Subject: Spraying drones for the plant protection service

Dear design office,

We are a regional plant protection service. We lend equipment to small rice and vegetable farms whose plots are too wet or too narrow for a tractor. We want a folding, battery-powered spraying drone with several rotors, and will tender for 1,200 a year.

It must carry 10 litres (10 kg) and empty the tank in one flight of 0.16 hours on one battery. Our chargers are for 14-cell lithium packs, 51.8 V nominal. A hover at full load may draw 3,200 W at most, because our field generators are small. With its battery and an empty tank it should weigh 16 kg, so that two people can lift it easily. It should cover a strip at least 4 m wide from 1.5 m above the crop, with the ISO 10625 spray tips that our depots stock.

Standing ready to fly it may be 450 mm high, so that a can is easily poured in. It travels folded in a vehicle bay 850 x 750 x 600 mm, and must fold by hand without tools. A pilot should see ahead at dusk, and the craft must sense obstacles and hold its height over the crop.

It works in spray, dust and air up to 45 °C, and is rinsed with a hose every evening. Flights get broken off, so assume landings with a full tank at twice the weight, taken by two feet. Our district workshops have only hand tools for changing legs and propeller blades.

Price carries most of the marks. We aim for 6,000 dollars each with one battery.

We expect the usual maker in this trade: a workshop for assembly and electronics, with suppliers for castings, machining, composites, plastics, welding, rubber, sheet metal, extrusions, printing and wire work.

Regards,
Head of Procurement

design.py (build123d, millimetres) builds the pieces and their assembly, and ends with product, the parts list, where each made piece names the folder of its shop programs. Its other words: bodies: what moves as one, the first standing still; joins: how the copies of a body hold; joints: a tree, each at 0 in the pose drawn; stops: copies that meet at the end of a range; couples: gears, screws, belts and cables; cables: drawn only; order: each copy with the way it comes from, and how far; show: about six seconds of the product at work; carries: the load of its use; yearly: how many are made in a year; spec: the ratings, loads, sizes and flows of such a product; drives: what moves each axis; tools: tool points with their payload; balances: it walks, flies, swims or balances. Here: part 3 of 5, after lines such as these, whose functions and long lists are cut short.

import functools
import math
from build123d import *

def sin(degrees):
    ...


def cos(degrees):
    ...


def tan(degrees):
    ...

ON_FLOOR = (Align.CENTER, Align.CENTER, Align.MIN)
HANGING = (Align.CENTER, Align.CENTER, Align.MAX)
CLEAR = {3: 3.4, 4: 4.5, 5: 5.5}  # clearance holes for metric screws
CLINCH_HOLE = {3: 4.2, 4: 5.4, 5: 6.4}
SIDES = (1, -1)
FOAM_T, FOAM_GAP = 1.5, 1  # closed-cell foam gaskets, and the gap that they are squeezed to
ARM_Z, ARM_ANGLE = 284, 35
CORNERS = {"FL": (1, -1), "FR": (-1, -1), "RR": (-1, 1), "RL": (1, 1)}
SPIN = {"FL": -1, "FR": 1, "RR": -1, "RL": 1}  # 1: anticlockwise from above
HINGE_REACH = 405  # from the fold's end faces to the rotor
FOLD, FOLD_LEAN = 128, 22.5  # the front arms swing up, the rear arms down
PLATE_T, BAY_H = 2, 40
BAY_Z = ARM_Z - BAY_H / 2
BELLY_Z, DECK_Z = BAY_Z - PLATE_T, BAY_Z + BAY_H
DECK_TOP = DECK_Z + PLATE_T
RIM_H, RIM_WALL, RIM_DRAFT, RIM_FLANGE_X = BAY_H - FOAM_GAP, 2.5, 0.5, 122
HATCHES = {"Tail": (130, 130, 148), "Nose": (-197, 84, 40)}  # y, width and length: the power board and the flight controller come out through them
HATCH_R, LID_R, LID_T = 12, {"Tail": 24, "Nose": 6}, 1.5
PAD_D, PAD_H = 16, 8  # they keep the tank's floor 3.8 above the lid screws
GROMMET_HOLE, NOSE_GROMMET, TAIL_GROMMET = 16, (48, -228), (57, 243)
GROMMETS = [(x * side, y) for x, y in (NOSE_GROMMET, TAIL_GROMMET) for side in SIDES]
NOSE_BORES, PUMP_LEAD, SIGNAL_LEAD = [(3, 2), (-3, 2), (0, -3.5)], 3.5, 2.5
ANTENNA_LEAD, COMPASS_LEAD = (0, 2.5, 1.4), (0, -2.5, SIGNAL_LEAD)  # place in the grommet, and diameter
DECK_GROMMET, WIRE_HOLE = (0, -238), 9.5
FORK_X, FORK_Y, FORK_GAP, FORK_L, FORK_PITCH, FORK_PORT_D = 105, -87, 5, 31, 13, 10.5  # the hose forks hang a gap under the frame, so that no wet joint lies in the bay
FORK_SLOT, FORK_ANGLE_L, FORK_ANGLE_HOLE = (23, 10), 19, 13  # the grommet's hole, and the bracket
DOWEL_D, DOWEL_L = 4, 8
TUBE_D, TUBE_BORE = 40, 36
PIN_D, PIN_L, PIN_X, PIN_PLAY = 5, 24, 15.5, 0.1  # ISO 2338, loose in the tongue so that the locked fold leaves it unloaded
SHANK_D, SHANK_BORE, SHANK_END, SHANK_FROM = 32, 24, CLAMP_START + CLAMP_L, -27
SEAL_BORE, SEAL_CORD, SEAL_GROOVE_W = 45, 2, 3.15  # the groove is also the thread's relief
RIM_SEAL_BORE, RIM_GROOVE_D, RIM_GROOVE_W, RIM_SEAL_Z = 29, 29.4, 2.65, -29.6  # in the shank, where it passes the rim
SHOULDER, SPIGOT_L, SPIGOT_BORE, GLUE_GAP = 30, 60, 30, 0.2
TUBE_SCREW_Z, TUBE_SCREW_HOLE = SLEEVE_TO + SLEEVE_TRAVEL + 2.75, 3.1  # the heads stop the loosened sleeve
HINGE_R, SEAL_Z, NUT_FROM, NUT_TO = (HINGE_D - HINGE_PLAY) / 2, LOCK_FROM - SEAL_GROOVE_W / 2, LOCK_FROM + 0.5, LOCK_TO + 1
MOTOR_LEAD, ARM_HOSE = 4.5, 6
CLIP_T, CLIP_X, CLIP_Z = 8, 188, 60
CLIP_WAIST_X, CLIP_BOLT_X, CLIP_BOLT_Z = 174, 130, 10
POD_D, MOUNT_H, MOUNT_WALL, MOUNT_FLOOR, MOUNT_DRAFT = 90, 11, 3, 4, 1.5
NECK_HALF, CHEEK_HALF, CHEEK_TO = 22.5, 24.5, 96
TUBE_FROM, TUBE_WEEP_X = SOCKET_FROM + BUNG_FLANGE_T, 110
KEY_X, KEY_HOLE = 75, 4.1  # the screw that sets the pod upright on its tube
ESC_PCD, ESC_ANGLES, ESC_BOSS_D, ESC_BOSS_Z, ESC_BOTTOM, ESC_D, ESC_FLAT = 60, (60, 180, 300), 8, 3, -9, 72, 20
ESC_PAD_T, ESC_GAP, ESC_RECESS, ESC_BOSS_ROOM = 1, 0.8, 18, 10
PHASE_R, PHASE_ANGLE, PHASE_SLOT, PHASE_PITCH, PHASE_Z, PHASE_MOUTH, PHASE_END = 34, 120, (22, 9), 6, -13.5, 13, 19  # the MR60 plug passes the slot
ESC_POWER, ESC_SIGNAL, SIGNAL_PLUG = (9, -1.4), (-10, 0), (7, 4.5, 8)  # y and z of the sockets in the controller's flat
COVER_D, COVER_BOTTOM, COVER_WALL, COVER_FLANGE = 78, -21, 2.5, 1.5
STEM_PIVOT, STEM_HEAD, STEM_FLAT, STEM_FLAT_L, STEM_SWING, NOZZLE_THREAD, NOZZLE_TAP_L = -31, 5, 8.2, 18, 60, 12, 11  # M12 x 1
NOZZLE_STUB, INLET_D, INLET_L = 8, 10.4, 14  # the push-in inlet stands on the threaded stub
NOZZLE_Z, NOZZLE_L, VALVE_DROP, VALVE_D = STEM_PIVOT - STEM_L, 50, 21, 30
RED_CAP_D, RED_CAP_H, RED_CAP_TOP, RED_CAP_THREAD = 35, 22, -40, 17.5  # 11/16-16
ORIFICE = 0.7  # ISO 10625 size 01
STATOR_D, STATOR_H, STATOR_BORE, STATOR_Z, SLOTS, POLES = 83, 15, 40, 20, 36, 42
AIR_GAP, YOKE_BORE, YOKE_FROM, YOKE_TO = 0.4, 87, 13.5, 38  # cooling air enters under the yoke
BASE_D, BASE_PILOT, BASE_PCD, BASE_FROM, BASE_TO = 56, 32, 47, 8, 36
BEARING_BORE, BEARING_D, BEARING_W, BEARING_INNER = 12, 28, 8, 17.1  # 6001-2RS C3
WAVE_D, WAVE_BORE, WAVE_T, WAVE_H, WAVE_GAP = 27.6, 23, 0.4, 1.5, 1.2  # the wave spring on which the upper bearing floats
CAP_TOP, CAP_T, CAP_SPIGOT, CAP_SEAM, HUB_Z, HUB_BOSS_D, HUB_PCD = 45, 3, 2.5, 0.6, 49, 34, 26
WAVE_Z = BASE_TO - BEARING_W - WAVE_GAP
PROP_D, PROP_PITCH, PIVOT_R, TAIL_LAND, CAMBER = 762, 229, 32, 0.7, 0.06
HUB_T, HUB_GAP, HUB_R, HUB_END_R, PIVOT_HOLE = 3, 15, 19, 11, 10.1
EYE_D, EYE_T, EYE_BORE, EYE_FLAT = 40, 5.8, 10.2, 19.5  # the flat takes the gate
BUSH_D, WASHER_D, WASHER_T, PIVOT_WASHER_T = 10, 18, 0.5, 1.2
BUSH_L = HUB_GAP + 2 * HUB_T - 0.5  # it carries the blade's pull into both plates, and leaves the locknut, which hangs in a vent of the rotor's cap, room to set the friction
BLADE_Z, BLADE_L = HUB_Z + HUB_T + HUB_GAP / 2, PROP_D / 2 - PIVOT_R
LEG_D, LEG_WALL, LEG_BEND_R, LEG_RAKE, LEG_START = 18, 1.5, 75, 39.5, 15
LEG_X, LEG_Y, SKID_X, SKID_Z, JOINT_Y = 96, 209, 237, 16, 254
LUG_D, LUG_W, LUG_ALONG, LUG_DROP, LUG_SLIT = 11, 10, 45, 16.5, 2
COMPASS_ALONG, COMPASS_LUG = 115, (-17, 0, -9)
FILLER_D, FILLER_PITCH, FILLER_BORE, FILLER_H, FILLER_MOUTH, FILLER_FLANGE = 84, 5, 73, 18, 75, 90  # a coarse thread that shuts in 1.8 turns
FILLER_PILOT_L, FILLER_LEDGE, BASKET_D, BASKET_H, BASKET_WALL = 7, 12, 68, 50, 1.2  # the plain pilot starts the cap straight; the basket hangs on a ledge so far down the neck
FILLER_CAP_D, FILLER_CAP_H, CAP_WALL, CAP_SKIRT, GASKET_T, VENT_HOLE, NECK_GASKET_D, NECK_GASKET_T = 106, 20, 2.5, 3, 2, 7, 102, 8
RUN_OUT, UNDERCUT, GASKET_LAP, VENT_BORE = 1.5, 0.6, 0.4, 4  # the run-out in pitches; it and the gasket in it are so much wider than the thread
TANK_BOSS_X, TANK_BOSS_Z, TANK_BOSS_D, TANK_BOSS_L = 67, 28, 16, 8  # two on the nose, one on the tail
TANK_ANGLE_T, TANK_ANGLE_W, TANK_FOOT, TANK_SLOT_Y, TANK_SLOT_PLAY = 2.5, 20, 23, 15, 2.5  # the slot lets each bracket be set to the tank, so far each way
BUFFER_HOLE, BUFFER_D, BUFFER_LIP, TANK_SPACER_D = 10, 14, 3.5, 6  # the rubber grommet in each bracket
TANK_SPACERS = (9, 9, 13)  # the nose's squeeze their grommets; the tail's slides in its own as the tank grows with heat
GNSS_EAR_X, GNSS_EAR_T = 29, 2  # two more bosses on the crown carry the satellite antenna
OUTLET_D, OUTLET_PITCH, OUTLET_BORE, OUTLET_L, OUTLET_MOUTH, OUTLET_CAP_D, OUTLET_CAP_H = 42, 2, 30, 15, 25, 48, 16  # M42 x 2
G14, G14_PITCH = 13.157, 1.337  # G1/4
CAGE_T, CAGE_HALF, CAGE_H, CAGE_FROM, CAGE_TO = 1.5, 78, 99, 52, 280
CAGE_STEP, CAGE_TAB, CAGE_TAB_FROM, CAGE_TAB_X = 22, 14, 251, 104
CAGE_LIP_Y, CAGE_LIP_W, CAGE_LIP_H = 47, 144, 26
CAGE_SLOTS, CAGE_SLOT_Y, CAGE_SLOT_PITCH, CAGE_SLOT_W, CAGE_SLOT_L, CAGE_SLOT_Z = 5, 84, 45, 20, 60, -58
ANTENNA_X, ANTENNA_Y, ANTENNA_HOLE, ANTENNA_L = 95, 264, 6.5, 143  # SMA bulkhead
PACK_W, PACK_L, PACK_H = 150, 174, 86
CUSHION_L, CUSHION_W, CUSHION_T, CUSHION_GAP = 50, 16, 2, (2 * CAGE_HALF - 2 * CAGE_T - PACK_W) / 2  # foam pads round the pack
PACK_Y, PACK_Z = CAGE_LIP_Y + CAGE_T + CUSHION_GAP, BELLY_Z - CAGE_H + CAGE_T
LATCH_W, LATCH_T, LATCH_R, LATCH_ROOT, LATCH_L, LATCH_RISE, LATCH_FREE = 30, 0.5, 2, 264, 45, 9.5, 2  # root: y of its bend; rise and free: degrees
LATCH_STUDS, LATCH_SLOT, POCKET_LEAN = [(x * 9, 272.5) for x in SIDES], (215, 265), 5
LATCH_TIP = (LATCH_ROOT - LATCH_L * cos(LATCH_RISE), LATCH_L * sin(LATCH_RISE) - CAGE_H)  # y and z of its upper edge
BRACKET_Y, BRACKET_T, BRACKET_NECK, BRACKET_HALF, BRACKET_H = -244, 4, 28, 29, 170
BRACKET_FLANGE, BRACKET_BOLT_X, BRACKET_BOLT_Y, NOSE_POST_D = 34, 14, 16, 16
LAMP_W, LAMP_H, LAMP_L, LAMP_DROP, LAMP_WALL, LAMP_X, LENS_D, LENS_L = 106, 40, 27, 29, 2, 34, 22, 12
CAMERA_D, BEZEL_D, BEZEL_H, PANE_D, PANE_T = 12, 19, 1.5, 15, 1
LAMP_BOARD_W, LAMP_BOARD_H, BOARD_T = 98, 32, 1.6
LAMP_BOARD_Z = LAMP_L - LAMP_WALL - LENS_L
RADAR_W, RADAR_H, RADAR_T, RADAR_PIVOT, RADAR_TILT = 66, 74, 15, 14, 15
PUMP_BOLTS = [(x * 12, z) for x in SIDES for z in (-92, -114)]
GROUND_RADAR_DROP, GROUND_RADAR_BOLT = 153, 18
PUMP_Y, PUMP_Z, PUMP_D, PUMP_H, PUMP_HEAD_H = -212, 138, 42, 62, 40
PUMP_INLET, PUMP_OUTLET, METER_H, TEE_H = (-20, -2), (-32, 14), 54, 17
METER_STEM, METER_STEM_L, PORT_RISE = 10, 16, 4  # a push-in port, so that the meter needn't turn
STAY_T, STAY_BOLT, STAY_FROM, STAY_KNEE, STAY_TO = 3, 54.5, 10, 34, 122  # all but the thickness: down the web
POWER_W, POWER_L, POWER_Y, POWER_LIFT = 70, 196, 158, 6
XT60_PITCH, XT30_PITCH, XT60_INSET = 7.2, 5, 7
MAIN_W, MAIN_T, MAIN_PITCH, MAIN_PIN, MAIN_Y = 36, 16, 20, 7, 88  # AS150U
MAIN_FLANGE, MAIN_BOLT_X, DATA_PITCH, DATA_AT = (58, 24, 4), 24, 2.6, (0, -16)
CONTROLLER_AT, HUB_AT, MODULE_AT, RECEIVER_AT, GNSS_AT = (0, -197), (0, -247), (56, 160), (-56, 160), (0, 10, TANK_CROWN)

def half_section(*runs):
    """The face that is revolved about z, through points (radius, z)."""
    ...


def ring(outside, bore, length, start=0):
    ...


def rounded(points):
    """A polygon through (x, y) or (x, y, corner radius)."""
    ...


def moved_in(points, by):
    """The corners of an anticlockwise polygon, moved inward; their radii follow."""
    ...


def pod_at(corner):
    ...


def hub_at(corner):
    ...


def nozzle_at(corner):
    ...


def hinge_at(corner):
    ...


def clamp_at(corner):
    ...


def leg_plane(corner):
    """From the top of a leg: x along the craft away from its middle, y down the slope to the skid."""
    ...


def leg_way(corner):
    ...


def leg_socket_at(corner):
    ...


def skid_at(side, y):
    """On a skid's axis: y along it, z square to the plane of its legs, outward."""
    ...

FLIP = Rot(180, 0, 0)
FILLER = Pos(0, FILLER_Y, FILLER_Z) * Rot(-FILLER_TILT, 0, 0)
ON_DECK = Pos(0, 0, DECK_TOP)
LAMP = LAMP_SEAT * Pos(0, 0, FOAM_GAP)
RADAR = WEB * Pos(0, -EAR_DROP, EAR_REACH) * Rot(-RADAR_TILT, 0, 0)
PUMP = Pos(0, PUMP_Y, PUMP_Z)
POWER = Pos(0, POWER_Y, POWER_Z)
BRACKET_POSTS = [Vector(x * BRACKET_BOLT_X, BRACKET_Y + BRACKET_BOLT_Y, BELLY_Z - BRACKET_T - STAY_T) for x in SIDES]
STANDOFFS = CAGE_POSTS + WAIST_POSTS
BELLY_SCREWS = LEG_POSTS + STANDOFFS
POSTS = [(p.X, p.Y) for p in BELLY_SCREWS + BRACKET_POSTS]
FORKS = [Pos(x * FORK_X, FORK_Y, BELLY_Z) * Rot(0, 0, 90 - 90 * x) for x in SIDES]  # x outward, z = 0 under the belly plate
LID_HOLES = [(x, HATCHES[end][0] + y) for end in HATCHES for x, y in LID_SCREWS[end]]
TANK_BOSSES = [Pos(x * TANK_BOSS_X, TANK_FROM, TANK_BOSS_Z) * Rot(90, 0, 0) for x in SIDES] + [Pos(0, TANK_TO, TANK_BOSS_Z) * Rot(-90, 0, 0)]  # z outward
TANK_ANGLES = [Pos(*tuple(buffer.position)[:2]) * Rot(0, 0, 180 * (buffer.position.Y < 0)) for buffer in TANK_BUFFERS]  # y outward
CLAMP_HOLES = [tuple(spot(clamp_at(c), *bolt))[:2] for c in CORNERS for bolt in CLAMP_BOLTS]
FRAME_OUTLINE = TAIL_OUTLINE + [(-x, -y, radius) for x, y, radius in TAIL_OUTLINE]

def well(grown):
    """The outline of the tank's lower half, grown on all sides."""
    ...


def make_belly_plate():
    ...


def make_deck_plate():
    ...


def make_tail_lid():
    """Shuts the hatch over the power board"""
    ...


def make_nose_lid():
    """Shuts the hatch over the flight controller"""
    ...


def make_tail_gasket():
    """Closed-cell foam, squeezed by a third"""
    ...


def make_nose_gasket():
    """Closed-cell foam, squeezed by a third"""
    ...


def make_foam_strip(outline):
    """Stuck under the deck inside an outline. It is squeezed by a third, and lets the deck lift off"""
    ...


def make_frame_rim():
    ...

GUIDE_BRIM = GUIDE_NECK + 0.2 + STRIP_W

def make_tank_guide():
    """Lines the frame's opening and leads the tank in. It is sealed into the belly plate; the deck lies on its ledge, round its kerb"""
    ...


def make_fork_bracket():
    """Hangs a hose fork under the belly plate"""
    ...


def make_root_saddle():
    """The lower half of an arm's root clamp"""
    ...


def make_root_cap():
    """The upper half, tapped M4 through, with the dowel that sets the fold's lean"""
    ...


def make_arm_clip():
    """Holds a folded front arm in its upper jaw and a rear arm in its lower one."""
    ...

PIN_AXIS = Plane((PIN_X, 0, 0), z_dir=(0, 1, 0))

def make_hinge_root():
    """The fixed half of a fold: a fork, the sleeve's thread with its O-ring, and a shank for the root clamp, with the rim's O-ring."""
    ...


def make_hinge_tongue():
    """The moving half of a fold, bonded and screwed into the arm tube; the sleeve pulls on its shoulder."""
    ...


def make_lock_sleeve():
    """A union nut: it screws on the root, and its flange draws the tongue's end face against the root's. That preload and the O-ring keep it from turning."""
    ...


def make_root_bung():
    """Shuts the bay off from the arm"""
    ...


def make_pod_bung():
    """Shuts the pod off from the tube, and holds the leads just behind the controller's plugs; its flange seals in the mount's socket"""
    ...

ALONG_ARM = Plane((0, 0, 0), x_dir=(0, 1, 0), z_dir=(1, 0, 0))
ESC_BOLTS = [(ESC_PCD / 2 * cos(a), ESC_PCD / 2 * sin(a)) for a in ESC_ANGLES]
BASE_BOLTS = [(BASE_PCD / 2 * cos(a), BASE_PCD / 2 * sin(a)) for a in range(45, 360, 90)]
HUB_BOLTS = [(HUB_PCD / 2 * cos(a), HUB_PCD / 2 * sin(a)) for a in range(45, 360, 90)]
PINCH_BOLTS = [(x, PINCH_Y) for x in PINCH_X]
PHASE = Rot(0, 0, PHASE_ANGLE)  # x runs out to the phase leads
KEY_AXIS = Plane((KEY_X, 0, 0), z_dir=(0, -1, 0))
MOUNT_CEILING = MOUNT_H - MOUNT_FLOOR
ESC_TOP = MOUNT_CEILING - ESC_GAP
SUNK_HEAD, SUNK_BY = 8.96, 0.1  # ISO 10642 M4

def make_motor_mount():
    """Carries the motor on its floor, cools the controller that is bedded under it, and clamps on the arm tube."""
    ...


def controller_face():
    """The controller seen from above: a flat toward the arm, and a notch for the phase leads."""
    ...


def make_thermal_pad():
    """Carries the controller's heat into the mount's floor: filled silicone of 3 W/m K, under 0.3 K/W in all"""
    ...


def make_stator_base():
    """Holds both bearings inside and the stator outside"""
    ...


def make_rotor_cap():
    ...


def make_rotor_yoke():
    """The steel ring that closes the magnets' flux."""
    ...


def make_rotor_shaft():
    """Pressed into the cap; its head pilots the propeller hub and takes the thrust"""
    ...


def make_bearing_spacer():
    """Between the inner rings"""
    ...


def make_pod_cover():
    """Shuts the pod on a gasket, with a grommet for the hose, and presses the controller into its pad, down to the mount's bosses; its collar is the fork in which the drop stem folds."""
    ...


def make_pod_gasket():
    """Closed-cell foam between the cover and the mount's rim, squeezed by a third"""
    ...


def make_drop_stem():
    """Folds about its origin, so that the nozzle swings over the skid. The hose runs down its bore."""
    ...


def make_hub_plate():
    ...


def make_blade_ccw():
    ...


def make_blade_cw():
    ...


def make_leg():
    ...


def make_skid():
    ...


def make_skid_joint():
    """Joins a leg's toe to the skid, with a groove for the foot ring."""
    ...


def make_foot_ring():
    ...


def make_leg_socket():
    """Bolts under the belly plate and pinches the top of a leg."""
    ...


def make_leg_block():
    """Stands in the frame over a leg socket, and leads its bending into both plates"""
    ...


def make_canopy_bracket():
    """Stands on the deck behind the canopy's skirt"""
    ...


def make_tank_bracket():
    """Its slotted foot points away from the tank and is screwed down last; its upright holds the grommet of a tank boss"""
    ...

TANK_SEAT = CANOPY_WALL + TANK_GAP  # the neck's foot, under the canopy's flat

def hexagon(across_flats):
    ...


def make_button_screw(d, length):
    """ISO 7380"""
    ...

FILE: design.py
def make_cap_screw(d, length):
    """ISO 4762"""
    head, key = {3: (5.5, 2.5), 4: (7, 3)}[d]
    with BuildPart() as screw:
        revolve(half_section([(0, -length), (0.38 * d, -length), (d / 2, 0.12 * d - length), (d / 2, 0), (head / 2, 0), (head / 2, 0.9 * d), (head / 2 - 0.1 * d, d), (0, d)]), Axis.Z)
        extrude(Pos(0, 0, d) * hexagon(key), -0.55 * d, mode=Mode.SUBTRACT)
    return screw.part


def make_tapping_screw(length):
    with BuildPart() as screw:
        revolve(half_section([(0, -length), (0.3, -length), (1.45, 2.3 - length), (1.45, 0), (2.75, 0), (2.75, 1.4), (1.8, 2.4), (0, 2.4)]), Axis.Z)
        with Locations((0, 0, 2.4)), PolarLocations(0, 2, angular_range=180):
            Box(2.8, 0.7, 1.3, align=HANGING, mode=Mode.SUBTRACT)
    return screw.part


def make_sunk_screw(length):
    """ISO 10642, M4"""
    with BuildPart() as screw:
        revolve(half_section([(0, -length), (1.6, -length), (2, 0.4 - length), (2, 2 - SUNK_HEAD / 2), (SUNK_HEAD / 2, 0), (0, 0)]), Axis.Z)
        extrude(hexagon(2.5), -1.5, mode=Mode.SUBTRACT)
    return screw.part


def make_stud(d, length):
    """Self-clinching, flush with the sheet's far face."""
    with BuildPart() as stud:
        Cylinder(d / 2, length, align=ON_FLOOR)
        chamfer(stud.edges().sort_by(Axis.Z)[-1], 0.12 * d)
    return stud.part


def make_nut(d, across_flats, high):
    with BuildPart() as nut:
        extrude(hexagon(across_flats), high)
        Cylinder(d / 2, high, align=ON_FLOOR, mode=Mode.SUBTRACT)
    return nut.part


def make_locknut(d):
    """ISO 10511"""
    across_flats, high, whole = {3: (5.5, 2.4, 4), 4: (7, 3.2, 5), 5: (8, 4.7, 6.2)}[d]
    with BuildPart() as nut:
        extrude(hexagon(across_flats), high)
        with Locations((0, 0, high)):
            Cone(0.47 * across_flats, 0.4 * across_flats, whole - high, align=ON_FLOOR)
        Cylinder(d / 2, whole, align=ON_FLOOR, mode=Mode.SUBTRACT)
    return nut.part


def make_clinch_nut(d):
    body, high = {3: (6.3, 1.5), 4: (7.9, 2)}[d]
    with BuildPart() as nut:
        revolve(half_section([(d / 2, -0.9), (CLINCH_HOLE[d] / 2, -0.9), (CLINCH_HOLE[d] / 2, 0), (body / 2, 0), (body / 2, high), (d / 2, high)]), Axis.Z)
    return nut.part


def make_dowel(d, length):
    """ISO 2338"""
    with BuildPart() as pin:
        Cylinder(d / 2, length, align=ON_FLOOR)
        chamfer(pin.edges().filter_by(GeomType.CIRCLE), d / 10)
    return pin.part


def make_o_ring(bore, cord):
    with BuildPart() as seal:
        Torus((bore + cord) / 2, cord / 2)
    return seal.part


def make_pad():
    with BuildPart() as pad:
        Cylinder(PAD_D / 2, PAD_H, align=HANGING)
    return pad.part


def make_cushion():
    with BuildPart() as cushion:
        Box(CUSHION_L, CUSHION_W, CUSHION_T, align=ON_FLOOR)
    return cushion.part


def make_grommet(length, width, panel, leads, lip=1):
    """For a round or oval hole, with a bore that grips each lead. It is slit to take leads with plugs"""
    with BuildPart() as grommet:
        for grown, start, height in ((lip, -1.5, 1.5), (0, 0, panel), (lip, panel, 1.5)):
            with BuildSketch(Plane.XY.offset(start)):
                SlotOverall(length + 2 * grown, width + 2 * grown, rotation=90) if length > width else Circle(width / 2 + grown)
            extrude(amount=height)
        for x, y, d in leads:
            with Locations((x, y, -1.5)):
                Cylinder(d / 2, panel + 3, align=ON_FLOOR, mode=Mode.SUBTRACT)
    return grommet.part


def make_buffer():
    """An anti-vibration grommet; z = 0 on its panel"""
    lip, neck, top = BUFFER_D / 2, BUFFER_HOLE / 2, TANK_ANGLE_T + BUFFER_LIP
    with BuildPart() as buffer:
        revolve(half_section([(TANK_SPACER_D / 2, -BUFFER_LIP), (lip - 1, -BUFFER_LIP), (lip, 0), (neck, 0), (neck, TANK_ANGLE_T), (lip, TANK_ANGLE_T), (lip - 1, top), (TANK_SPACER_D / 2, top)]), Axis.Z)
    return buffer.part


def make_wave_spring():
    """Three waves, which press on the shoulder and on the upper bearing's outer ring"""
    edges = [Edge.make_spline([(d / 2 * cos(a), d / 2 * sin(a), (WAVE_H - WAVE_T) * (1 + cos(3 * a)) / 2) for a in range(0, 360, 15)], periodic=True) for d in (WAVE_D, WAVE_BORE)]
    with BuildPart() as spring:
        extrude(Face.make_surface_from_curves(*edges), WAVE_T, dir=(0, 0, 1))
    return spring.part


FRICTION_D, FRICTION_T, FRICTION_GAP, BACKING_T = 12, 1.5, 1.15, 1  # rubber washers, squeezed under steel ones: 1.4 N m of friction, or 11 N at the nozzle


# ---------------------------------------------------------------- bought units
def make_arm_tube():
    """In the pod's frame. Its holes are drilled in one setting, and so hold the rotor upright"""
    with BuildPart() as tube:
        with BuildSketch(ALONG_ARM.offset(TUBE_FROM)):
            Circle(TUBE_D / 2)
            Circle(TUBE_BORE / 2, mode=Mode.SUBTRACT)
        extrude(amount=HINGE_REACH - TUBE_FROM - SHOULDER)
        with Locations((TUBE_WEEP_X, 0, 0)):
            Cylinder(1, TUBE_D, align=HANGING, mode=Mode.SUBTRACT)  # drains what gets in at the open fold
        with Locations(Plane.XZ.shift_origin((HINGE_REACH - TUBE_SCREW_Z, 0, 0))):
            Cylinder(TUBE_SCREW_HOLE / 2, TUBE_D, mode=Mode.SUBTRACT)
        with Locations(KEY_AXIS):
            Cylinder(KEY_HOLE / 2, TUBE_D, align=ON_FLOOR, mode=Mode.SUBTRACT)
    return tube.part


TOOTH_W, TOOTH_ROOT, TOOTH_TIP, COIL_RISE = 2.4, 29, STATOR_D / 2 - 1.5, 3


def make_stator():
    """36 teeth on a spoked hub"""
    with BuildPart() as stator:
        with BuildSketch(Plane.XY.offset(STATOR_Z)):
            Circle(STATOR_D / 2)
            Circle(TOOTH_TIP, mode=Mode.SUBTRACT)
            with PolarLocations(STATOR_D / 2, SLOTS, 180 / SLOTS):
                Rectangle(4, 1.6, mode=Mode.SUBTRACT)
            with PolarLocations(TOOTH_ROOT - 1, SLOTS):
                Rectangle(TOOTH_TIP - TOOTH_ROOT + 1.5, TOOTH_W, align=(Align.MIN, Align.CENTER))
            Circle(TOOTH_ROOT)
            Circle(TOOTH_ROOT - 2.5, mode=Mode.SUBTRACT)
            with PolarLocations(STATOR_BORE / 2, 6):
                Rectangle(TOOTH_ROOT - STATOR_BORE / 2 - 1, 2.5, align=(Align.MIN, Align.CENTER))
            Circle(STATOR_BORE / 2 + 1.5)
            Circle(STATOR_BORE / 2, mode=Mode.SUBTRACT)
        extrude(amount=STATOR_H)
    return stator.part


def make_winding():
    coils = ring(2 * TOOTH_TIP - 1, 2 * TOOTH_ROOT + 1, STATOR_H + 2 * COIL_RISE, STATOR_Z - COIL_RISE)
    with BuildPart() as winding:
        add(coils)
        with Locations((0, 0, STATOR_Z)), PolarLocations(TOOTH_TIP, SLOTS):
            Box(2 * (TOOTH_TIP - TOOTH_ROOT), TOOTH_W, STATOR_H, align=ON_FLOOR, mode=Mode.SUBTRACT)
        with Locations((0, 0, STATOR_Z)), PolarLocations(TOOTH_TIP, SLOTS, 180 / SLOTS):
            Box(2 * (TOOTH_TIP - TOOTH_ROOT), 0.8, 2 * STATOR_H, align=ON_FLOOR, mode=Mode.SUBTRACT)
    return winding.part


def make_magnet_ring():
    """42 poles"""
    blank = ring(YOKE_BORE - 0.05, STATOR_D + 2 * AIR_GAP, STATOR_H + 1, STATOR_Z - 0.5)
    with BuildPart() as magnets:
        add(blank)
        with PolarLocations(STATOR_D / 2, POLES):
            Box(3, 1, HUB_Z, align=ON_FLOOR, mode=Mode.SUBTRACT)
    return magnets.part


XT60_W, XT60_H, XT60_MOUTH, XT60_END, XT60_DEPTH, MR60_W, MR60_DEPTH, PLUG_GRIP = 16, 8.2, 13, 25, 7, 21, 5, 0.05
POWER_MOUTH = Plane((ESC_FLAT, *ESC_POWER), x_dir=(0, 0, 1), z_dir=(1, 0, 0))
SIGNAL_MOUTH = Plane((ESC_FLAT, *ESC_SIGNAL), x_dir=(0, 1, 0), z_dir=(1, 0, 0))
PHASE_SOCKET = Plane(PHASE * Plane((PHASE_MOUTH, 0, PHASE_Z), x_dir=(0, 1, 0), z_dir=(1, 0, 0)).location)


def keyed(width, height):
    """The section of a plug: two corners are cut off so that it mates one way only. As on the XT60 and XT30, they lie at the minus pole, toward -x."""
    cut = height / 3
    return rounded([(width / 2, height / 2), (cut - width / 2, height / 2), (-width / 2, height / 2 - cut), (-width / 2, cut - height / 2), (cut - width / 2, -height / 2), (width / 2, -height / 2)])


def make_lead_plug(width, height, length, depth):
    """Its body stands on z = 0, its nose goes into the socket below"""
    body, nose = keyed(width, height), keyed(width - 2 + PLUG_GRIP, height - 2 + PLUG_GRIP)
    with BuildPart() as plug:
        extrude(body, length)
        extrude(nose, -depth)
    return plug.part


def make_motor_controller():
    """Potted in a flat aluminium case, with a channel for the hose and sockets for supply, signal and phases"""
    face = controller_face()
    sockets = [(POWER_MOUTH * keyed(XT60_W - 2, XT60_H - 2), XT60_DEPTH), (SIGNAL_MOUTH * keyed(SIGNAL_PLUG[0] - 2, SIGNAL_PLUG[1] - 2), MR60_DEPTH), (PHASE_SOCKET * keyed(MR60_W - 2, XT60_H - 2), MR60_DEPTH)]
    with BuildPart() as controller:
        extrude(Pos(0, 0, ESC_BOTTOM) * face, ESC_TOP - ESC_BOTTOM)
        with Locations(PHASE_SOCKET):
            Box(MR60_W, 2 * (ESC_BOTTOM - PHASE_Z), MR60_DEPTH + 1.5, align=HANGING)
        for mouth, depth in sockets:
            extrude(mouth, -depth, mode=Mode.SUBTRACT)
        with BuildSketch(Plane.XY.offset(ESC_BOTTOM)):
            with Locations((ESC_FLAT, 0)):
                SlotCenterToCenter(2 * ESC_FLAT - 4, 8)
        extrude(amount=ESC_BOSS_Z + 0.5 - ESC_BOTTOM, mode=Mode.SUBTRACT)
        with Locations((0, 0, ESC_BOSS_Z)):
            Cylinder(ESC_RECESS / 2, MOUNT_H, align=ON_FLOOR, mode=Mode.SUBTRACT)  # room for the shaft's screw
            with Locations(*ESC_BOLTS):
                Cylinder(ESC_BOSS_ROOM / 2, MOUNT_H, align=ON_FLOOR, mode=Mode.SUBTRACT)
                Cylinder(CLEAR[3] / 2, 3 * MOUNT_H, mode=Mode.SUBTRACT)
    return controller.part


def make_nozzle_body():
    """With a push-in inlet and its release ring, a wing to turn it by, and an anti-drip valve under the knurled cap."""
    stub, foot, top = NOZZLE_THREAD / 2, RED_CAP_THREAD / 2, NOZZLE_STUB + INLET_L
    inlet = [(0, top), (INLET_D / 2 - 0.5, top), (INLET_D / 2 - 0.5, top - 1), (4, top - 1), (4, top - 2), (INLET_D / 2, top - 2), (INLET_D / 2, NOZZLE_STUB)]
    with BuildPart() as body:
        revolve(half_section(inlet, [(stub, NOZZLE_STUB), (stub, 0), (11, 0), (11, -4), (8, -4), (8, RED_CAP_TOP), (foot, RED_CAP_TOP), (foot, -NOZZLE_L), (0, -NOZZLE_L)]), Axis.Z)
        with BuildSketch():
            with Locations((-10, 0)):
                SlotOverall(14, 7)
        extrude(amount=-3)
        with Locations(Plane.XZ.offset(-10).shift_origin((0, 10, -VALVE_DROP))):
            Cylinder(11, 22, align=ON_FLOOR)
            with Locations((0, 0, 20)):
                Cylinder(VALVE_D / 2, 13, align=ON_FLOOR)
                with PolarLocations(VALVE_D / 2 + 1, 12):
                    Cylinder(2, 13, align=ON_FLOOR, mode=Mode.SUBTRACT)
            with Locations((0, 0, 33)):
                Cone(8, 6.5, 4, align=ON_FLOOR)
        with Locations((0, 0, NOZZLE_STUB)):
            Cylinder(3, INLET_L, align=ON_FLOOR, mode=Mode.SUBTRACT)
            Cylinder(2, NOZZLE_STUB + NOZZLE_L, align=HANGING, mode=Mode.SUBTRACT)
    return body.part


def make_nozzle_tip():
    """110 degree flat fan"""
    with BuildPart() as tip:
        revolve(half_section([(2, 0), (7.5, 0), (7.5, -2), (6, -2), (6, -8), (4, -10), (ORIFICE / 2, -10), (ORIFICE / 2, -7.5), (2, -5)]), Axis.Z)
        with Locations((0, 0, -10)):
            Box(12, 1, 3, mode=Mode.SUBTRACT)
    return tip.part


def make_nozzle_cap():
    seat, rim = -NOZZLE_L - 2, RED_CAP_TOP - RED_CAP_H
    section = rounded([(RED_CAP_THREAD / 2, RED_CAP_TOP), (RED_CAP_D / 2 - 0.5, RED_CAP_TOP, 7), (RED_CAP_D / 2, rim), (RED_CAP_D / 2 - 3, rim), (RED_CAP_D / 2 - 3.5, seat - 3),
                       (6.2, seat - 3), (6.2, seat), (RED_CAP_THREAD / 2, seat)])
    with BuildPart() as cap:
        revolve(Plane.XZ * section, Axis.Z)
        with Locations((0, 0, rim)), PolarLocations(RED_CAP_D / 2 + 3, 8):
            Cylinder(4, RED_CAP_H, align=ON_FLOOR, mode=Mode.SUBTRACT)
    return cap.part


def hose_barbs():
    """Three ridges that end at z = 0, over which the warmed 12 x 9 hose is pushed."""
    with BuildPart() as barbs:
        with Locations(*[(0, 0, -4 * k) for k in range(3)]):
            Cone(5.5, 4.8, 4, align=HANGING)
    return barbs.part


PUMP_FOOT = BRACKET_Y + BRACKET_T + STAY_T - PUMP_Y


def make_pump():
    """The motor stands on the diaphragm head; the inlet and a drain plug hang under it."""
    barbs = hose_barbs()
    with BuildPart() as pump:
        with BuildSketch():
            with Locations((-3, 1)):
                RectangleRounded(78, 50, 4)
        extrude(amount=-PUMP_HEAD_H)
        with Locations(Plane.YZ.offset(-42).shift_origin((-42, 8, -PUMP_HEAD_H / 2))):
            Cylinder(4, 6, mode=Mode.SUBTRACT)
        Cylinder(PUMP_D / 2, PUMP_H, align=ON_FLOOR)
        with Locations((0, PUMP_FOOT, 2)):
            Box(PUMP_D - 2, 11, 38, align=(Align.CENTER, Align.MIN, Align.MIN))
        with Locations((*PUMP_INLET, -PUMP_HEAD_H)):
            Cylinder(4.5, 20, align=HANGING)
            add(Pos(0, 0, -20) * Rot(180, 0, 0) * barbs)
            Cylinder(3.5, 40, mode=Mode.SUBTRACT)
        with Locations((0, -12, -PUMP_HEAD_H)):
            Cylinder(8, 12, align=HANGING)
        with Locations((*PUMP_OUTLET, PORT_RISE)):
            Cylinder(9, PORT_RISE, align=HANGING)
            Cylinder(METER_STEM / 2, METER_STEM_L, align=HANGING, mode=Mode.SUBTRACT)
        with Locations(*[Plane((x, PUMP_FOOT, BELLY_Z + z - PUMP_Z), z_dir=(0, 1, 0)) for x, z in PUMP_BOLTS]):
            Cylinder(2, 9, align=ON_FLOOR, mode=Mode.SUBTRACT)
        revolve(half_section([(0, -14), (9, -14), (9, -2), (2.53, -2), (2.53, 12), (10.5, 12), (10.5, 46), (2.53, 46), (2.53, 56), (0, 56)]), Axis.Z, mode=Mode.SUBTRACT)
        with Locations((0, 6, -12)):
            Cylinder(1, PUMP_HEAD_H, align=HANGING, mode=Mode.SUBTRACT)  # the crank case's breather
    return pump.part


def make_pump_rotor():
    """Magnet, shaft and the eccentric that works the diaphragm"""
    with BuildPart() as rotor:
        revolve(half_section([(0, -4), (2.5, -4), (2.5, 12.1), (10, 12.1), (10, 45.9), (2.5, 45.9), (2.5, 55), (0, 55)]), Axis.Z)
        with Locations((1.5, 0, -4)):
            Cylinder(6, 8, align=HANGING)
    return rotor.part


def make_flow_meter():
    """Its plain stem plugs into the pump's outlet."""
    with BuildPart() as meter:
        with Locations(Plane.YZ.shift_origin((0, 0, METER_H / 2))):
            Cylinder(18, 19)
        chamfer(meter.edges().filter_by(GeomType.CIRCLE), 1)
        with Locations((0, 0, PORT_RISE)):
            Cylinder((METER_STEM + PLUG_GRIP) / 2, METER_STEM_L, align=HANGING)
            Cylinder(8, METER_H - PORT_RISE, align=ON_FLOOR)
        with Locations((0, 0, METER_H)):
            Cylinder(G14 / 2, 10, align=HANGING, mode=Mode.SUBTRACT)
        Cylinder(3.5, 2 * METER_H, mode=Mode.SUBTRACT)
    return meter.part


TEE_HALF = 17


def release_ring(d):
    """The groove that sets off the release ring of a push-in port, whose mouth lies at z = 0 and looks up."""
    return ring(d + 1, d - 3, 1.2, -3)


def make_pump_tee():
    grooves = [Plane((x * TEE_HALF, 0, TEE_H), z_dir=(x, 0, 0)) * release_ring(14) for x in SIDES]
    with BuildPart() as tee:
        Cylinder(G14 / 2, 8, align=HANGING)
        extrude(hexagon(15), 5)
        Cylinder(6, TEE_H, align=ON_FLOOR)
        with Locations(Plane.YZ.shift_origin((0, 0, TEE_H))):
            Cylinder(7, 2 * TEE_HALF)
            Cylinder(4, 2 * TEE_HALF, mode=Mode.SUBTRACT)
        Cylinder(3, 2 * TEE_H, mode=Mode.SUBTRACT)
        add(grooves, mode=Mode.SUBTRACT)
    return tee.part


def make_hose_fork():
    """A push-in Y: the 8 mm hose comes from below, and two 6 mm hoses leave upward from z = 0; a screw passes between them."""
    ports, crotch = [(0, y * FORK_PITCH / 2) for y in SIDES], FORK_L / 2
    grooves = [Pos(0, 0, -FORK_L) * FLIP * release_ring(13), *[Pos(*port) * release_ring(FORK_PORT_D + 1) for port in ports]]
    with BuildPart() as fork:
        with BuildSketch(Plane.XY.offset(-3)):
            SlotCenterToCenter(FORK_PITCH, FORK_PORT_D, rotation=90)
        extrude(amount=1 - crotch)
        with Locations(*ports):
            Cylinder(FORK_PORT_D / 2, 3, align=HANGING)
        with Locations((0, 0, -FORK_L)):
            Cone(6, 6.8, crotch + 1, align=ON_FLOOR)
            Cylinder(4, crotch - 2, align=ON_FLOOR, mode=Mode.SUBTRACT)
            Cylinder(2.5, crotch + 1, align=ON_FLOOR, mode=Mode.SUBTRACT)
        with Locations(*ports):
            Cylinder(ARM_HOSE / 2, crotch, align=HANGING, mode=Mode.SUBTRACT)
        with Locations(Plane.XZ.shift_origin((0, 0, 1.5 - crotch))):
            Cylinder(2, FORK_PITCH, mode=Mode.SUBTRACT)
        with Locations(Plane.YZ.shift_origin((0, 0, FORK_GAP - FORK_ANGLE_HOLE))):
            Cylinder(1.6, FORK_PORT_D, mode=Mode.SUBTRACT)
        add(grooves, mode=Mode.SUBTRACT)
    return fork.part


TAIL_L = 18


def make_hose_tail():
    """With a finger strainer that stands in the tank's outlet."""
    barbs = hose_barbs()
    with BuildPart() as tail:
        extrude(hexagon(17), 4)
        Cylinder(4.5, TAIL_L, align=ON_FLOOR)
        with Locations((0, 0, TAIL_L)):
            add(barbs)
        Cylinder(G14 / 2, 9, align=HANGING)
        Cylinder(5, 26, align=HANGING)
        Cylinder(3.5, 60, mode=Mode.SUBTRACT)
    return tail.part


def make_outlet_neck():
    """A threaded spin-weld neck; z = 0 on the tank's wall"""
    pilot, nose = OUTLET_MOUTH / 2 - 0.2, (OUTLET_D - OUTLET_PITCH) / 2 - 0.2
    with BuildPart() as neck:
        revolve(half_section([(OUTLET_BORE / 2, OUTLET_L), (nose, OUTLET_L), (nose, OUTLET_L - 1.8), (OUTLET_D / 2, OUTLET_L - 2.4), (OUTLET_D / 2, 2), (OUTLET_CAP_D / 2, 2), (OUTLET_CAP_D / 2, 0),
                              (pilot, 0), (pilot, -2.5), (pilot - 2, -2.5), (pilot - 2, 1), (OUTLET_BORE / 2, 6)]), Axis.Z)
    return neck.part


FILLER_L = TANK_SEAT + FILLER_H


def make_filler_neck():
    """A wide spin-weld neck, with a plain pilot over its thread and a ledge for the basket; z = 0 on the tank's wall"""
    spigot, nose, throat, start = FILLER_MOUTH / 2 - 0.2, (FILLER_D - FILLER_PITCH) / 2 - 0.2, BASKET_D / 2 + 0.5, FILLER_L - FILLER_PILOT_L
    with BuildPart() as neck:
        revolve(half_section([(FILLER_BORE / 2, FILLER_L), (nose - 0.5, FILLER_L), (nose, FILLER_L - 0.5), (nose, start), (FILLER_D / 2, start - 0.5), (FILLER_D / 2, 2), (FILLER_FLANGE / 2, 2), (FILLER_FLANGE / 2, 0),
                              (spigot, 0), (spigot, -2.5), (throat, -2.5), (throat, FILLER_L - FILLER_LEDGE), (FILLER_BORE / 2, FILLER_L - FILLER_LEDGE)]), Axis.Z)
    return neck.part


def make_filler_basket():
    """It hangs by its rim at z = 0, and is lifted out by its crossbar"""
    # The mesh in its windows is left out
    outside, inside, rim = BASKET_D / 2, BASKET_D / 2 - BASKET_WALL, FILLER_BORE / 2 - 0.5
    with BuildPart() as basket:
        revolve(half_section([(0, -BASKET_H), (outside - 3, -BASKET_H), (outside, 0), (rim, 0), (rim, 2), (inside, 2), (inside, 0), (inside - 3, BASKET_WALL - BASKET_H), (0, BASKET_WALL - BASKET_H)]), Axis.Z)
        with Locations((0, 0, 4 - BASKET_H)), PolarLocations(outside, 8, 22.5):
            Box(16, 18, BASKET_H - 20, align=ON_FLOOR, mode=Mode.SUBTRACT)
        with Locations((0, 0, -BASKET_H)), PolarLocations(outside / 2, 4, 45):
            Cylinder(10, 4, mode=Mode.SUBTRACT)
        with Locations((0, 0, -5)):
            Box(2 * inside, 2, 5, align=HANGING)
    return basket.part


def make_tank_boss():
    """A spin-weld boss with a blind M4 insert; z = 0 on the tank's wall"""
    with BuildPart() as boss:
        Cylinder(TANK_BOSS_D / 2, TANK_BOSS_L, align=ON_FLOOR)
        chamfer(boss.edges().sort_by(Axis.Z)[-1], 1.5)
        with Locations((0, 0, TANK_BOSS_L)):
            Cylinder(2, TANK_BOSS_L - 0.8, align=HANGING, mode=Mode.SUBTRACT)
    return boss.part


def make_vent_valve():
    """Lets air in as the tank empties, 5 L/min for under 5 mbar; its bill stands open"""
    bore, lip = VENT_BORE / 2, VENT_HOLE / 2 + 1.2
    with BuildPart() as valve:
        revolve(half_section([(bore, CAP_WALL + 1), (lip, CAP_WALL + 1), (lip, CAP_WALL), (VENT_HOLE / 2, CAP_WALL), (VENT_HOLE / 2, 0), (lip - 0.4, 0), (bore + 0.5, -9), (bore, -9)]), Axis.Z)
    return valve.part


def make_radar():
    with BuildPart() as radar:
        with Locations((0, RADAR_PIVOT - RADAR_H / 2)):
            Box(RADAR_W, RADAR_H, RADAR_T)
        chamfer(radar.faces().sort_by(Axis.Z)[-1].edges(), 2)
        with Locations(*[Plane((x * RADAR_W / 2, 0, 0), z_dir=(x, 0, 0)) for x in SIDES]):
            Cylinder(2, 9, align=HANGING, mode=Mode.SUBTRACT)
    return radar.part


def make_ground_radar():
    face = rounded([(-39, -16, 2), (39, -16, 15), (39, 16, 4), (-39, 16, 2)])
    with BuildPart() as radar:
        extrude(face, 24)
        with Locations((17, -2, 24)):
            Box(19, 14, 6, mode=Mode.SUBTRACT)
            with Locations((-15, 2)):
                Box(1.5, 32, 2, mode=Mode.SUBTRACT)
        with Locations((-18, -8, 24)):
            Cylinder(3, 3, mode=Mode.SUBTRACT)
        with Locations(*[(x * GROUND_RADAR_BOLT, 0) for x in SIDES]):
            Cylinder(1.5, 8, align=ON_FLOOR, mode=Mode.SUBTRACT)
    return radar.part


def make_lens():
    """Stands on the board over its LED; its shoulder bears behind the case's front."""
    with BuildPart() as lens:
        revolve(half_section([(0, 4), (3, 4), (3, 0), (5, 0), (LENS_D / 2 + 1, LENS_L - 1.5), (LENS_D / 2 + 1, LENS_L), (LENS_D / 2 - 0.1, LENS_L), (LENS_D / 2 - 0.1, LENS_L + LAMP_WALL), (0, LENS_L + LAMP_WALL)]), Axis.Z)
    return lens.part


def make_camera():
    with BuildPart() as camera:
        Box(14, 14, 8, align=ON_FLOOR)
        Cylinder(CAMERA_D / 2, LENS_L + LAMP_WALL, align=ON_FLOOR)
        with Locations((0, 0, LENS_L + LAMP_WALL)):
            Cone(3, 4.5, 0.5, align=HANGING, mode=Mode.SUBTRACT)
    return camera.part


def make_camera_pane():
    with BuildPart() as pane:
        Cylinder(PANE_D / 2, PANE_T, align=HANGING)
    return pane.part


def make_case(width, length, height):
    """A cased electronic unit with a row of sockets at each end"""
    with BuildPart() as case:
        with BuildSketch():
            RectangleRounded(width, length, 3)
        extrude(amount=height)
        chamfer(case.faces().sort_by(Axis.Z)[-1].edges(), 1.5)
        with Locations(*[(0, y * length / 2, height / 2) for y in SIDES]):
            Box(width - 10, 3, 4, mode=Mode.SUBTRACT)
    return case.part


def make_gnss():
    """Screwed by two ears to the tank's crown, above the liquid"""
    with BuildPart() as unit:
        Box(22, 30, 3, align=ON_FLOOR)
        with Locations((0, 0, 3)):
            Cylinder(20, 11, align=ON_FLOOR)
        fillet(unit.edges().sort_by(Axis.Z)[-1], 3)
        with BuildSketch(Plane.XY.offset(TANK_BOSS_L)):
            SlotCenterToCenter(2 * GNSS_EAR_X, 12)
            with Locations(*[(x * GNSS_EAR_X, 0) for x in SIDES]):
                Circle(CLEAR[4] / 2, mode=Mode.SUBTRACT)
        extrude(amount=GNSS_EAR_T)
    return unit.part


def make_compass():
    """On a slit collar that a screw pinches on the leg; z runs down the leg."""
    with BuildPart() as compass:
        Cylinder(14, 32)
        with Locations((17, 0, -10)):
            Box(18, 16, 12)
        with Locations((23.5, 0, 4)):
            Box(3, 16, 34)
        with Locations(COMPASS_LUG):
            Box(10, LUG_W, 14)
            Cylinder(CLEAR[3] / 2, LUG_W, rotation=(90, 0, 0), mode=Mode.SUBTRACT)
        Cylinder(LEG_D / 2, 32, mode=Mode.SUBTRACT)
        Box(28, LUG_SLIT, 32, align=(Align.MAX, Align.CENTER, Align.CENTER), mode=Mode.SUBTRACT)
    return compass.part


def make_antenna():
    with BuildPart() as antenna:
        revolve(half_section([(0, 8), (3.175, 8), (3.175, 0), (5.5, 0), (5.5, -30), (2.2, 2 - ANTENNA_L), (1.2, -ANTENNA_L), (0, -ANTENNA_L)]), Axis.Z)
    return antenna.part

def make_battery():
    """In its hard case, from the middle of its front bottom edge: two ribs run under the belly plate, the handle and the latch's pocket are at the back"""
    top = BELLY_Z - PACK_Z
    wall, high = LATCH_TIP[0] - LATCH_T * sin(LATCH_RISE) - PACK_Y, LATCH_TIP[1] + top
    pocket = rounded([(wall - (high - LATCH_T) * tan(POCKET_LEAN), 0), (PACK_L, 0), (PACK_L, high), (wall + LATCH_T * tan(POCKET_LEAN), high)])
    with BuildPart() as pack:
        Box(PACK_W, PACK_L, PACK_H, align=(Align.CENTER, Align.MIN, Align.MIN))
        chamfer(pack.edges(), 4)
        with BuildSketch(Plane.XY.offset(10)):
            with Locations((0, PACK_L)):
                RectangleRounded(110, 64, 14)
                RectangleRounded(92, 48, 6, mode=Mode.SUBTRACT)
        extrude(amount=10)
        with Locations(*[(x * 36, 6, PACK_H) for x in SIDES]):
            Box(8, PACK_L - 24, top - PACK_H - 0.8, align=(Align.CENTER, Align.MIN, Align.MIN))
        extrude(Plane.YZ * pocket, LATCH_W / 2 + 1, both=True, mode=Mode.SUBTRACT)
    return pack.part


MAIN_SOCKET_L, MAIN_PLUG_L, MAIN_DEPTH, XT30_H = 18, 20, 10, 13
XT60_FACE = Plane.YZ.shift_origin((0, 0, XT60_H / 2)).offset(XT60_MOUTH)


def make_motor_socket():
    """XT60, lying on the board"""
    body, mouth = XT60_FACE * keyed(XT60_W, XT60_H), XT60_FACE * keyed(XT60_W - 2, XT60_H - 2)
    with BuildPart() as socket:
        extrude(body, -XT60_MOUTH - 4)
        extrude(mouth, -XT60_DEPTH, mode=Mode.SUBTRACT)
        with Locations(*[(0, y * XT60_PITCH / 2) for y in SIDES]):
            Cylinder(1.4, 3, align=HANGING)
    return socket.part


def make_battery_socket():
    """AS150U, under the board. Its flange is screwed down on the belly plate, takes the plug's force and shuts the opening"""
    with BuildPart() as socket:
        extrude(keyed(MAIN_W, MAIN_T), -MAIN_SOCKET_L)
        with BuildSketch(Plane.XY.offset(-POWER_LIFT)):
            RectangleRounded(*MAIN_FLANGE[:2], 4)
            with Locations(*[(x * MAIN_BOLT_X, 0) for x in SIDES]):
                Circle(1.5, mode=Mode.SUBTRACT)
        extrude(amount=MAIN_FLANGE[2])
        extrude(Pos(0, 0, -MAIN_SOCKET_L) * keyed(MAIN_W - 2, MAIN_T - 2), MAIN_DEPTH, mode=Mode.SUBTRACT)
        with Locations(*[(x * MAIN_PITCH / 2, 0) for x in SIDES]):
            Cylinder(MAIN_PIN / 2, 4, align=ON_FLOOR)
        with GridLocations(DATA_PITCH, DATA_PITCH, 2, 2):
            Cylinder(0.4, 3, align=ON_FLOOR)
    return socket.part


def make_outlet_plug():
    """An XT30 socket with its plug"""
    with BuildPart() as plug:
        extrude(keyed(10.2, 5.2), XT30_H)
        with Locations(*[(x * XT30_PITCH / 2, 0) for x in SIDES]):
            Cylinder(0.9, 3, align=HANGING)
    return plug.part


# ---------------------------------------------------------------- where the copies stand
PODS, HUBS, HINGES, CLAMPS, NOZZLES, LEG_SOCKETS = ([at(c) for c in CORNERS] for at in (pod_at, hub_at, hinge_at, clamp_at, nozzle_at, leg_socket_at))
PIVOTS = [hub * Rot(0, 0, turn) * Pos(PIVOT_R, 0, BLADE_Z) for hub in HUBS for turn in (0, 180)]
PIVOT_SPINS = [SPIN[c] for c in CORNERS for _ in range(2)]
SKID_JOINTS = [skid_at(x, y * JOINT_Y) for x, y in CORNERS.values()]
STEMS = [pod * Pos(0, 0, STEM_PIVOT) for pod in PODS]
BEARINGS = [pod * Pos(0, 0, z) for pod in PODS for z in (BASE_FROM, BASE_TO - BEARING_W)]
CLIPS = [Pos(0, 0, ARM_Z) * Rot(0, 0, turn) * Rot(90, 0, 0) for turn in (0, 180)]
CLIP_BOLTS = [clip * Pos(CLIP_BOLT_X, z * CLIP_BOLT_Z) for clip in CLIPS for z in SIDES]
CLIP_GRIP = [CLIP_T / 2 + RIM_WALL + (BAY_H / 2 + z * CLIP_BOLT_Z) * tan(RIM_DRAFT) + 0.03 for _ in CLIPS for z in SIDES]
FORK_BOLTS = [fork * Pos(0, 0, -FORK_ANGLE_HOLE) * Rot(0, 90, 0) for fork in FORKS]
ROOT_BUNGS = [pod * Pos(HINGE_REACH + SHANK_END) * Rot(90 + x * (90 - FOLD_LEAN), 0, 0) * ALONG_ARM.location * FLIP for pod, (x, _) in zip(PODS, CORNERS.values())]
TANK_MOUNTS = [ON_DECK * boss * Pos(0, 0, TANK_BOSS_L) for boss in TANK_BOSSES]
TANK_FEET = [ON_DECK * place * Pos(0, TANK_SLOT_Y) for place in TANK_ANGLES]
ANTENNAS = [Pos(x * ANTENNA_X, ANTENNA_Y, BELLY_Z - CAGE_TAB - CAGE_T) for x in SIDES]
RADAR_PIVOTS = [RADAR * Rot(0, x * 90, 0) for x in SIDES]
METER = PUMP * Pos(*PUMP_OUTLET)
LAMP_BOARD = LAMP * Pos(0, 0, LAMP_BOARD_Z - BOARD_T)
FILLER_CAP = ON_DECK * FILLER * Pos(0, 0, FILLER_H + GASKET_T * 0.8)
COMPASS = Location(Plane(leg_plane("RR").origin + leg_way("RR") * COMPASS_ALONG, x_dir=skid_at(-1, 0).z_axis.direction, z_dir=leg_way("RR")))
COMPASS_BOLT = COMPASS * Pos(*COMPASS_LUG) * Rot(90, 0, 0)
TUBE_SCREWS = [pod * Pos(HINGE_REACH - TUBE_SCREW_Z, 0, 0) * Rot(side * 90, 0, 0) for pod in PODS for side in SIDES]
LIDS = {end: ON_DECK * Pos(0, HATCHES[end][0]) for end in HATCHES}
CAGE = Pos(0, 0, BELLY_Z)
CUSHIONS = [*[Plane((x * (CAGE_HALF - CAGE_T), CAGE_SLOT_Y + k * CAGE_SLOT_PITCH, CAGE_SLOT_Z), x_dir=(0, 0, 1), z_dir=(-x, 0, 0)) for x in SIDES for k in (0.5, 2.5)],
            Plane((0, CAGE_LIP_Y + CAGE_T, CAGE_LIP_H - CAGE_H - CUSHION_W / 2 - 2), x_dir=(1, 0, 0), z_dir=(0, 1, 0))]
BATTERY_PLUG = POWER * Pos(0, MAIN_Y, -MAIN_SOCKET_L)
BOARD_TOP = POWER * Pos(0, 0, BOARD_T)
CASES = {"Flight controller": (CONTROLLER_AT, 90, (42, 70, 16)), "CAN hub": (HUB_AT, 90, (20, 34, 10)), "Power module": (MODULE_AT, 0, (30, 48, 14)), "Receiver": (RECEIVER_AT, 0, (30, 48, 12))}


def cased(name):
    at, turn, size = CASES[name]
    return Pos(*at, BAY_Z) * Rot(0, 0, turn) * make_case(*size)


if __name__ == "__main__":
    saddle, root_cap, rim, clip, standoff = make_root_saddle(), make_root_cap(), make_frame_rim(), make_arm_clip(), make_nut(4, 7, BAY_H)
    root, tongue, sleeve, tube, pin, dowel, seal = make_hinge_root(), make_hinge_tongue(), make_lock_sleeve(), make_arm_tube(), make_dowel(PIN_D, PIN_L), make_dowel(DOWEL_D, DOWEL_L), make_o_ring(SEAL_BORE, SEAL_CORD)
    mount, base, stator, winding, controller, cover, stem = make_motor_mount(), make_stator_base(), make_stator(), make_winding(), make_motor_controller(), make_pod_cover(), make_drop_stem()
    rotor_cap, yoke, magnets, shaft, spacer = make_rotor_cap(), make_rotor_yoke(), make_magnet_ring(), make_rotor_shaft(), make_bearing_spacer()
    outer_ring, inner_ring, shaft_washer = ring(BEARING_D, BEARING_INNER + 0.1, BEARING_W), ring(BEARING_INNER, BEARING_BORE, BEARING_W), ring(15, 5.3, 1.2)
    hub_plate, hub_spacer, bush, blade_washer = make_hub_plate(), ring(6, 3.2, HUB_GAP), ring(BUSH_D, 5.2, BUSH_L), ring(WASHER_D, EYE_BORE, WASHER_T)
    blade_cw, blade_ccw, nozzle, tip, red_cap = make_blade_cw(), make_blade_ccw(), make_nozzle_body(), make_nozzle_tip(), make_nozzle_cap()
    leg, skid, leg_socket, skid_joint, foot = make_leg(), make_skid(), make_leg_socket(), make_skid_joint(), make_foot_ring()
    angle, pad, grommet, post, antenna, lens = make_canopy_bracket(), make_pad(), functools.partial(make_grommet, GROMMET_HOLE, GROMMET_HOLE, PLATE_T, lip=2), ring(CLINCH_HOLE[3], 3, PLATE_T + POWER_LIFT), make_antenna(), make_lens()
    phase_grommet, stem_washer, backing = make_grommet(*PHASE_SLOT, MOUNT_FLOOR, [(0, k * PHASE_PITCH, MOTOR_LEAD) for k in (-1, 0, 1)]), ring(FRICTION_D, 4.2, FRICTION_T), ring(FRICTION_D, 4.3, BACKING_T)
    thermal_pad, wave_spring, base_screw, pivot_washer, rim_seal = make_thermal_pad(), make_wave_spring(), make_sunk_screw(12), ring(15, 5.3, PIVOT_WASHER_T), make_o_ring(RIM_SEAL_BORE, SEAL_CORD)
    leg_block, tank_bracket, tank_boss, cushion, stud = make_leg_block(), make_tank_bracket(), make_tank_boss(), make_cushion(), make_stud(3, 8)
    root_bung, pod_bung, pod_gasket, hose_grommet = make_root_bung(), make_pod_bung(), make_pod_gasket(), make_grommet(WIRE_HOLE, WIRE_HOLE, COVER_WALL, [(0, 0, ARM_HOSE)])
    fork, fork_bracket, fork_grommet = make_hose_fork(), make_fork_bracket(), make_grommet(*FORK_SLOT, PLATE_T, [(0, y * FORK_PITCH / 2, ARM_HOSE) for y in SIDES])
    buffer, tank_spacer, foot_washer, nose_post = make_buffer(), ring(TANK_SPACER_D, 4.2, TANK_SPACERS[0]), ring(9, 4.3, 0.8), ring(NOSE_POST_D, 4, BAY_H)
    phase_plug, signal_plug = make_lead_plug(MR60_W, XT60_H, PHASE_END - PHASE_MOUTH, MR60_DEPTH), make_lead_plug(*SIGNAL_PLUG, MR60_DEPTH)
    motor_socket, motor_plug, outlet_plug, radar_washer = make_motor_socket(), make_lead_plug(XT60_W, XT60_H, XT60_END - XT60_MOUTH, XT60_DEPTH), make_outlet_plug(), ring(9, 4.3, 0.8)
    button, socket_head, locknut, clinch, tapping, nut = (functools.cache(make) for make in (make_button_screw, make_cap_screw, make_locknut, make_clinch_nut, make_tapping_screw, make_nut))
    assembly = Compound(children=[
        Pos(0, 0, BELLY_Z) * make_belly_plate(),  # Belly plate-1
        Pos(0, 0, DECK_Z) * make_deck_plate(),  # Deck plate-1
        Pos(0, 0, DECK_Z - FOAM_T) * make_foam_strip(moved_in(FRAME_OUTLINE, BAY_H * tan(RIM_DRAFT))),  # Rim strip-1
        Pos(0, 0, DECK_Z - FOAM_T) * make_foam_strip(well(GUIDE_BRIM)),  # Guide strip-1
        *[Pos(0, 0, BAY_Z) * Rot(0, 0, turn) * rim for turn in (0, 180)],  # Frame rim
        Pos(0, 0, BELLY_Z) * make_tank_guide(),  # Tank guide-1
        *[place * clip for place in CLIPS],  # Arm clip
        *[place * Pos(0, 0, grip) * button(4, 20) for place, grip in zip(CLIP_BOLTS, CLIP_GRIP)],  # Clip bolt
        *[place * FLIP * Pos(0, 0, grip) * locknut(4) for place, grip in zip(CLIP_BOLTS, CLIP_GRIP)],  # Clip nut
        *[Pos(post.X, post.Y, BAY_Z) * standoff for post in STANDOFFS],  # Standoff
        *[Pos(post.X, post.Y, BAY_Z) * nose_post for post in BRACKET_POSTS],  # Nose post
        *[place * Pos(0, 0, PLATE_T) * leg_block for place in LEG_SOCKETS],  # Leg block
        *[Pos(post) * FLIP * button(4, 12) for post in BELLY_SCREWS],  # Belly screw
        *[Pos(x, y, DECK_TOP) * button(4, 8) for x, y in POSTS + CLAMP_HOLES],  # Deck screw
        Pos(*GROMMETS[0], BELLY_Z) * grommet([(*NOSE_BORES[0], PUMP_LEAD), *[(*at, SIGNAL_LEAD) for at in NOSE_BORES[1:]]]),  # Pump grommet-1
        Pos(*GROMMETS[1], BELLY_Z) * grommet([(*at, SIGNAL_LEAD) for at in NOSE_BORES]),  # Grommet-1
        Pos(*GROMMETS[2], BELLY_Z) * grommet([ANTENNA_LEAD]),  # Antenna grommet-1
        Pos(*GROMMETS[3], BELLY_Z) * grommet([ANTENNA_LEAD, COMPASS_LEAD]),  # Compass grommet-1
        Pos(*DECK_GROMMET, DECK_Z) * make_grommet(WIRE_HOLE, WIRE_HOLE, PLATE_T, [(0, 0, 2)]),  # Deck grommet-1
        LIDS["Tail"] * Pos(0, 0, FOAM_GAP) * make_tail_lid(),  # Tail lid-1
        LIDS["Nose"] * Pos(0, 0, FOAM_GAP) * make_nose_lid(),  # Nose lid-1
        LIDS["Tail"] * Pos(0, 0, (FOAM_GAP - FOAM_T) / 2) * make_tail_gasket(),  # Tail gasket-1
        LIDS["Nose"] * Pos(0, 0, (FOAM_GAP - FOAM_T) / 2) * make_nose_gasket(),  # Nose gasket-1
        *[Pos(x, y, DECK_Z) * FLIP * clinch(3) for x, y in LID_HOLES],  # Lid nut
        *[ON_DECK * Pos(x, y, FOAM_GAP + LID_T) * button(3, 6) for x, y in LID_HOLES],  # Lid screw
        *[place * saddle for place in CLAMPS],  # Root saddle
        *[place * FLIP * root_cap for place in CLAMPS],  # Root cap
        *[place * Pos(0, 0, BAY_H / 2 - DOWEL_L) * dowel for place in CLAMPS],  # Root dowel
        *[Pos(x, y, BELLY_Z) * FLIP * button(4, 35) for x, y in CLAMP_HOLES],  # Clamp bolt
        *[place * root for place in HINGES],  # Hinge root
        *[place * Pos(0, 0, SEAL_Z) * seal for place in HINGES],  # Root seal
        *[place * Pos(0, 0, RIM_SEAL_Z) * rim_seal for place in HINGES],  # Rim seal
        *[place * root_bung for place in ROOT_BUNGS],  # Root bung
        *[place * PIN_AXIS.offset(-PIN_L / 2).location * pin for place in HINGES],  # Hinge pin
        *[place * tongue for place in HINGES],  # Hinge tongue
        *[place * sleeve for place in HINGES],  # Lock sleeve
        *[place * tube for place in PODS],  # Arm tube
        *[place * ALONG_ARM.offset(TUBE_FROM).location * pod_bung for place in PODS],  # Pod bung
        *[place * Pos(0, 0, TUBE_D / 2) * socket_head(3, 5) for place in TUBE_SCREWS],  # Tube screw
        *[place * mount for place in PODS],  # Motor mount
        *[place * KEY_AXIS.offset(CHEEK_HALF).location * button(4, 8) for place in PODS],  # Key screw
        *[place * PHASE * Pos(PHASE_R, 0, MOUNT_CEILING) * phase_grommet for place in PODS],  # Phase grommet
        *[place * Pos(x, y, MOUNT_H) * socket_head(4, 20) for place in PODS for x, y in PINCH_BOLTS],  # Mount screw
        *[place * base for place in PODS],  # Stator base
        *[place * Pos(x, y, MOUNT_CEILING + SUNK_BY) * FLIP * base_screw for place in PODS for x, y in BASE_BOLTS],  # Base screw
        *[place * stator for place in PODS],  # Stator
        *[place * winding for place in PODS],  # Winding
        *[place * outer_ring for place in BEARINGS],  # Bearing outer ring
        *[place * inner_ring for place in BEARINGS],  # Bearing inner ring
        *[place * Pos(0, 0, WAVE_Z + (WAVE_GAP - WAVE_H) / 2) * wave_spring for place in PODS],  # Wave spring
        *[place * Pos(0, 0, BASE_FROM + BEARING_W) * spacer for place in HUBS],  # Bearing spacer
        *[place * shaft for place in HUBS],  # Rotor shaft
        *[place * Pos(0, 0, BASE_FROM) * FLIP * shaft_washer for place in HUBS],  # Shaft washer
        *[place * Pos(0, 0, BASE_FROM - 1.2) * FLIP * button(5, 10) for place in HUBS],  # Shaft screw
        *[place * rotor_cap for place in HUBS],  # Rotor cap
        *[place * yoke for place in HUBS],  # Rotor yoke
        *[place * magnets for place in HUBS],  # Magnet ring
        *[place * Pos(0, 0, z) * hub_plate for place in HUBS for z in (HUB_Z, HUB_Z + HUB_T + HUB_GAP)],  # Hub plate
        *[place * Pos(x, y, HUB_Z + HUB_T) * hub_spacer for place in HUBS for x, y in HUB_BOLTS],  # Hub spacer
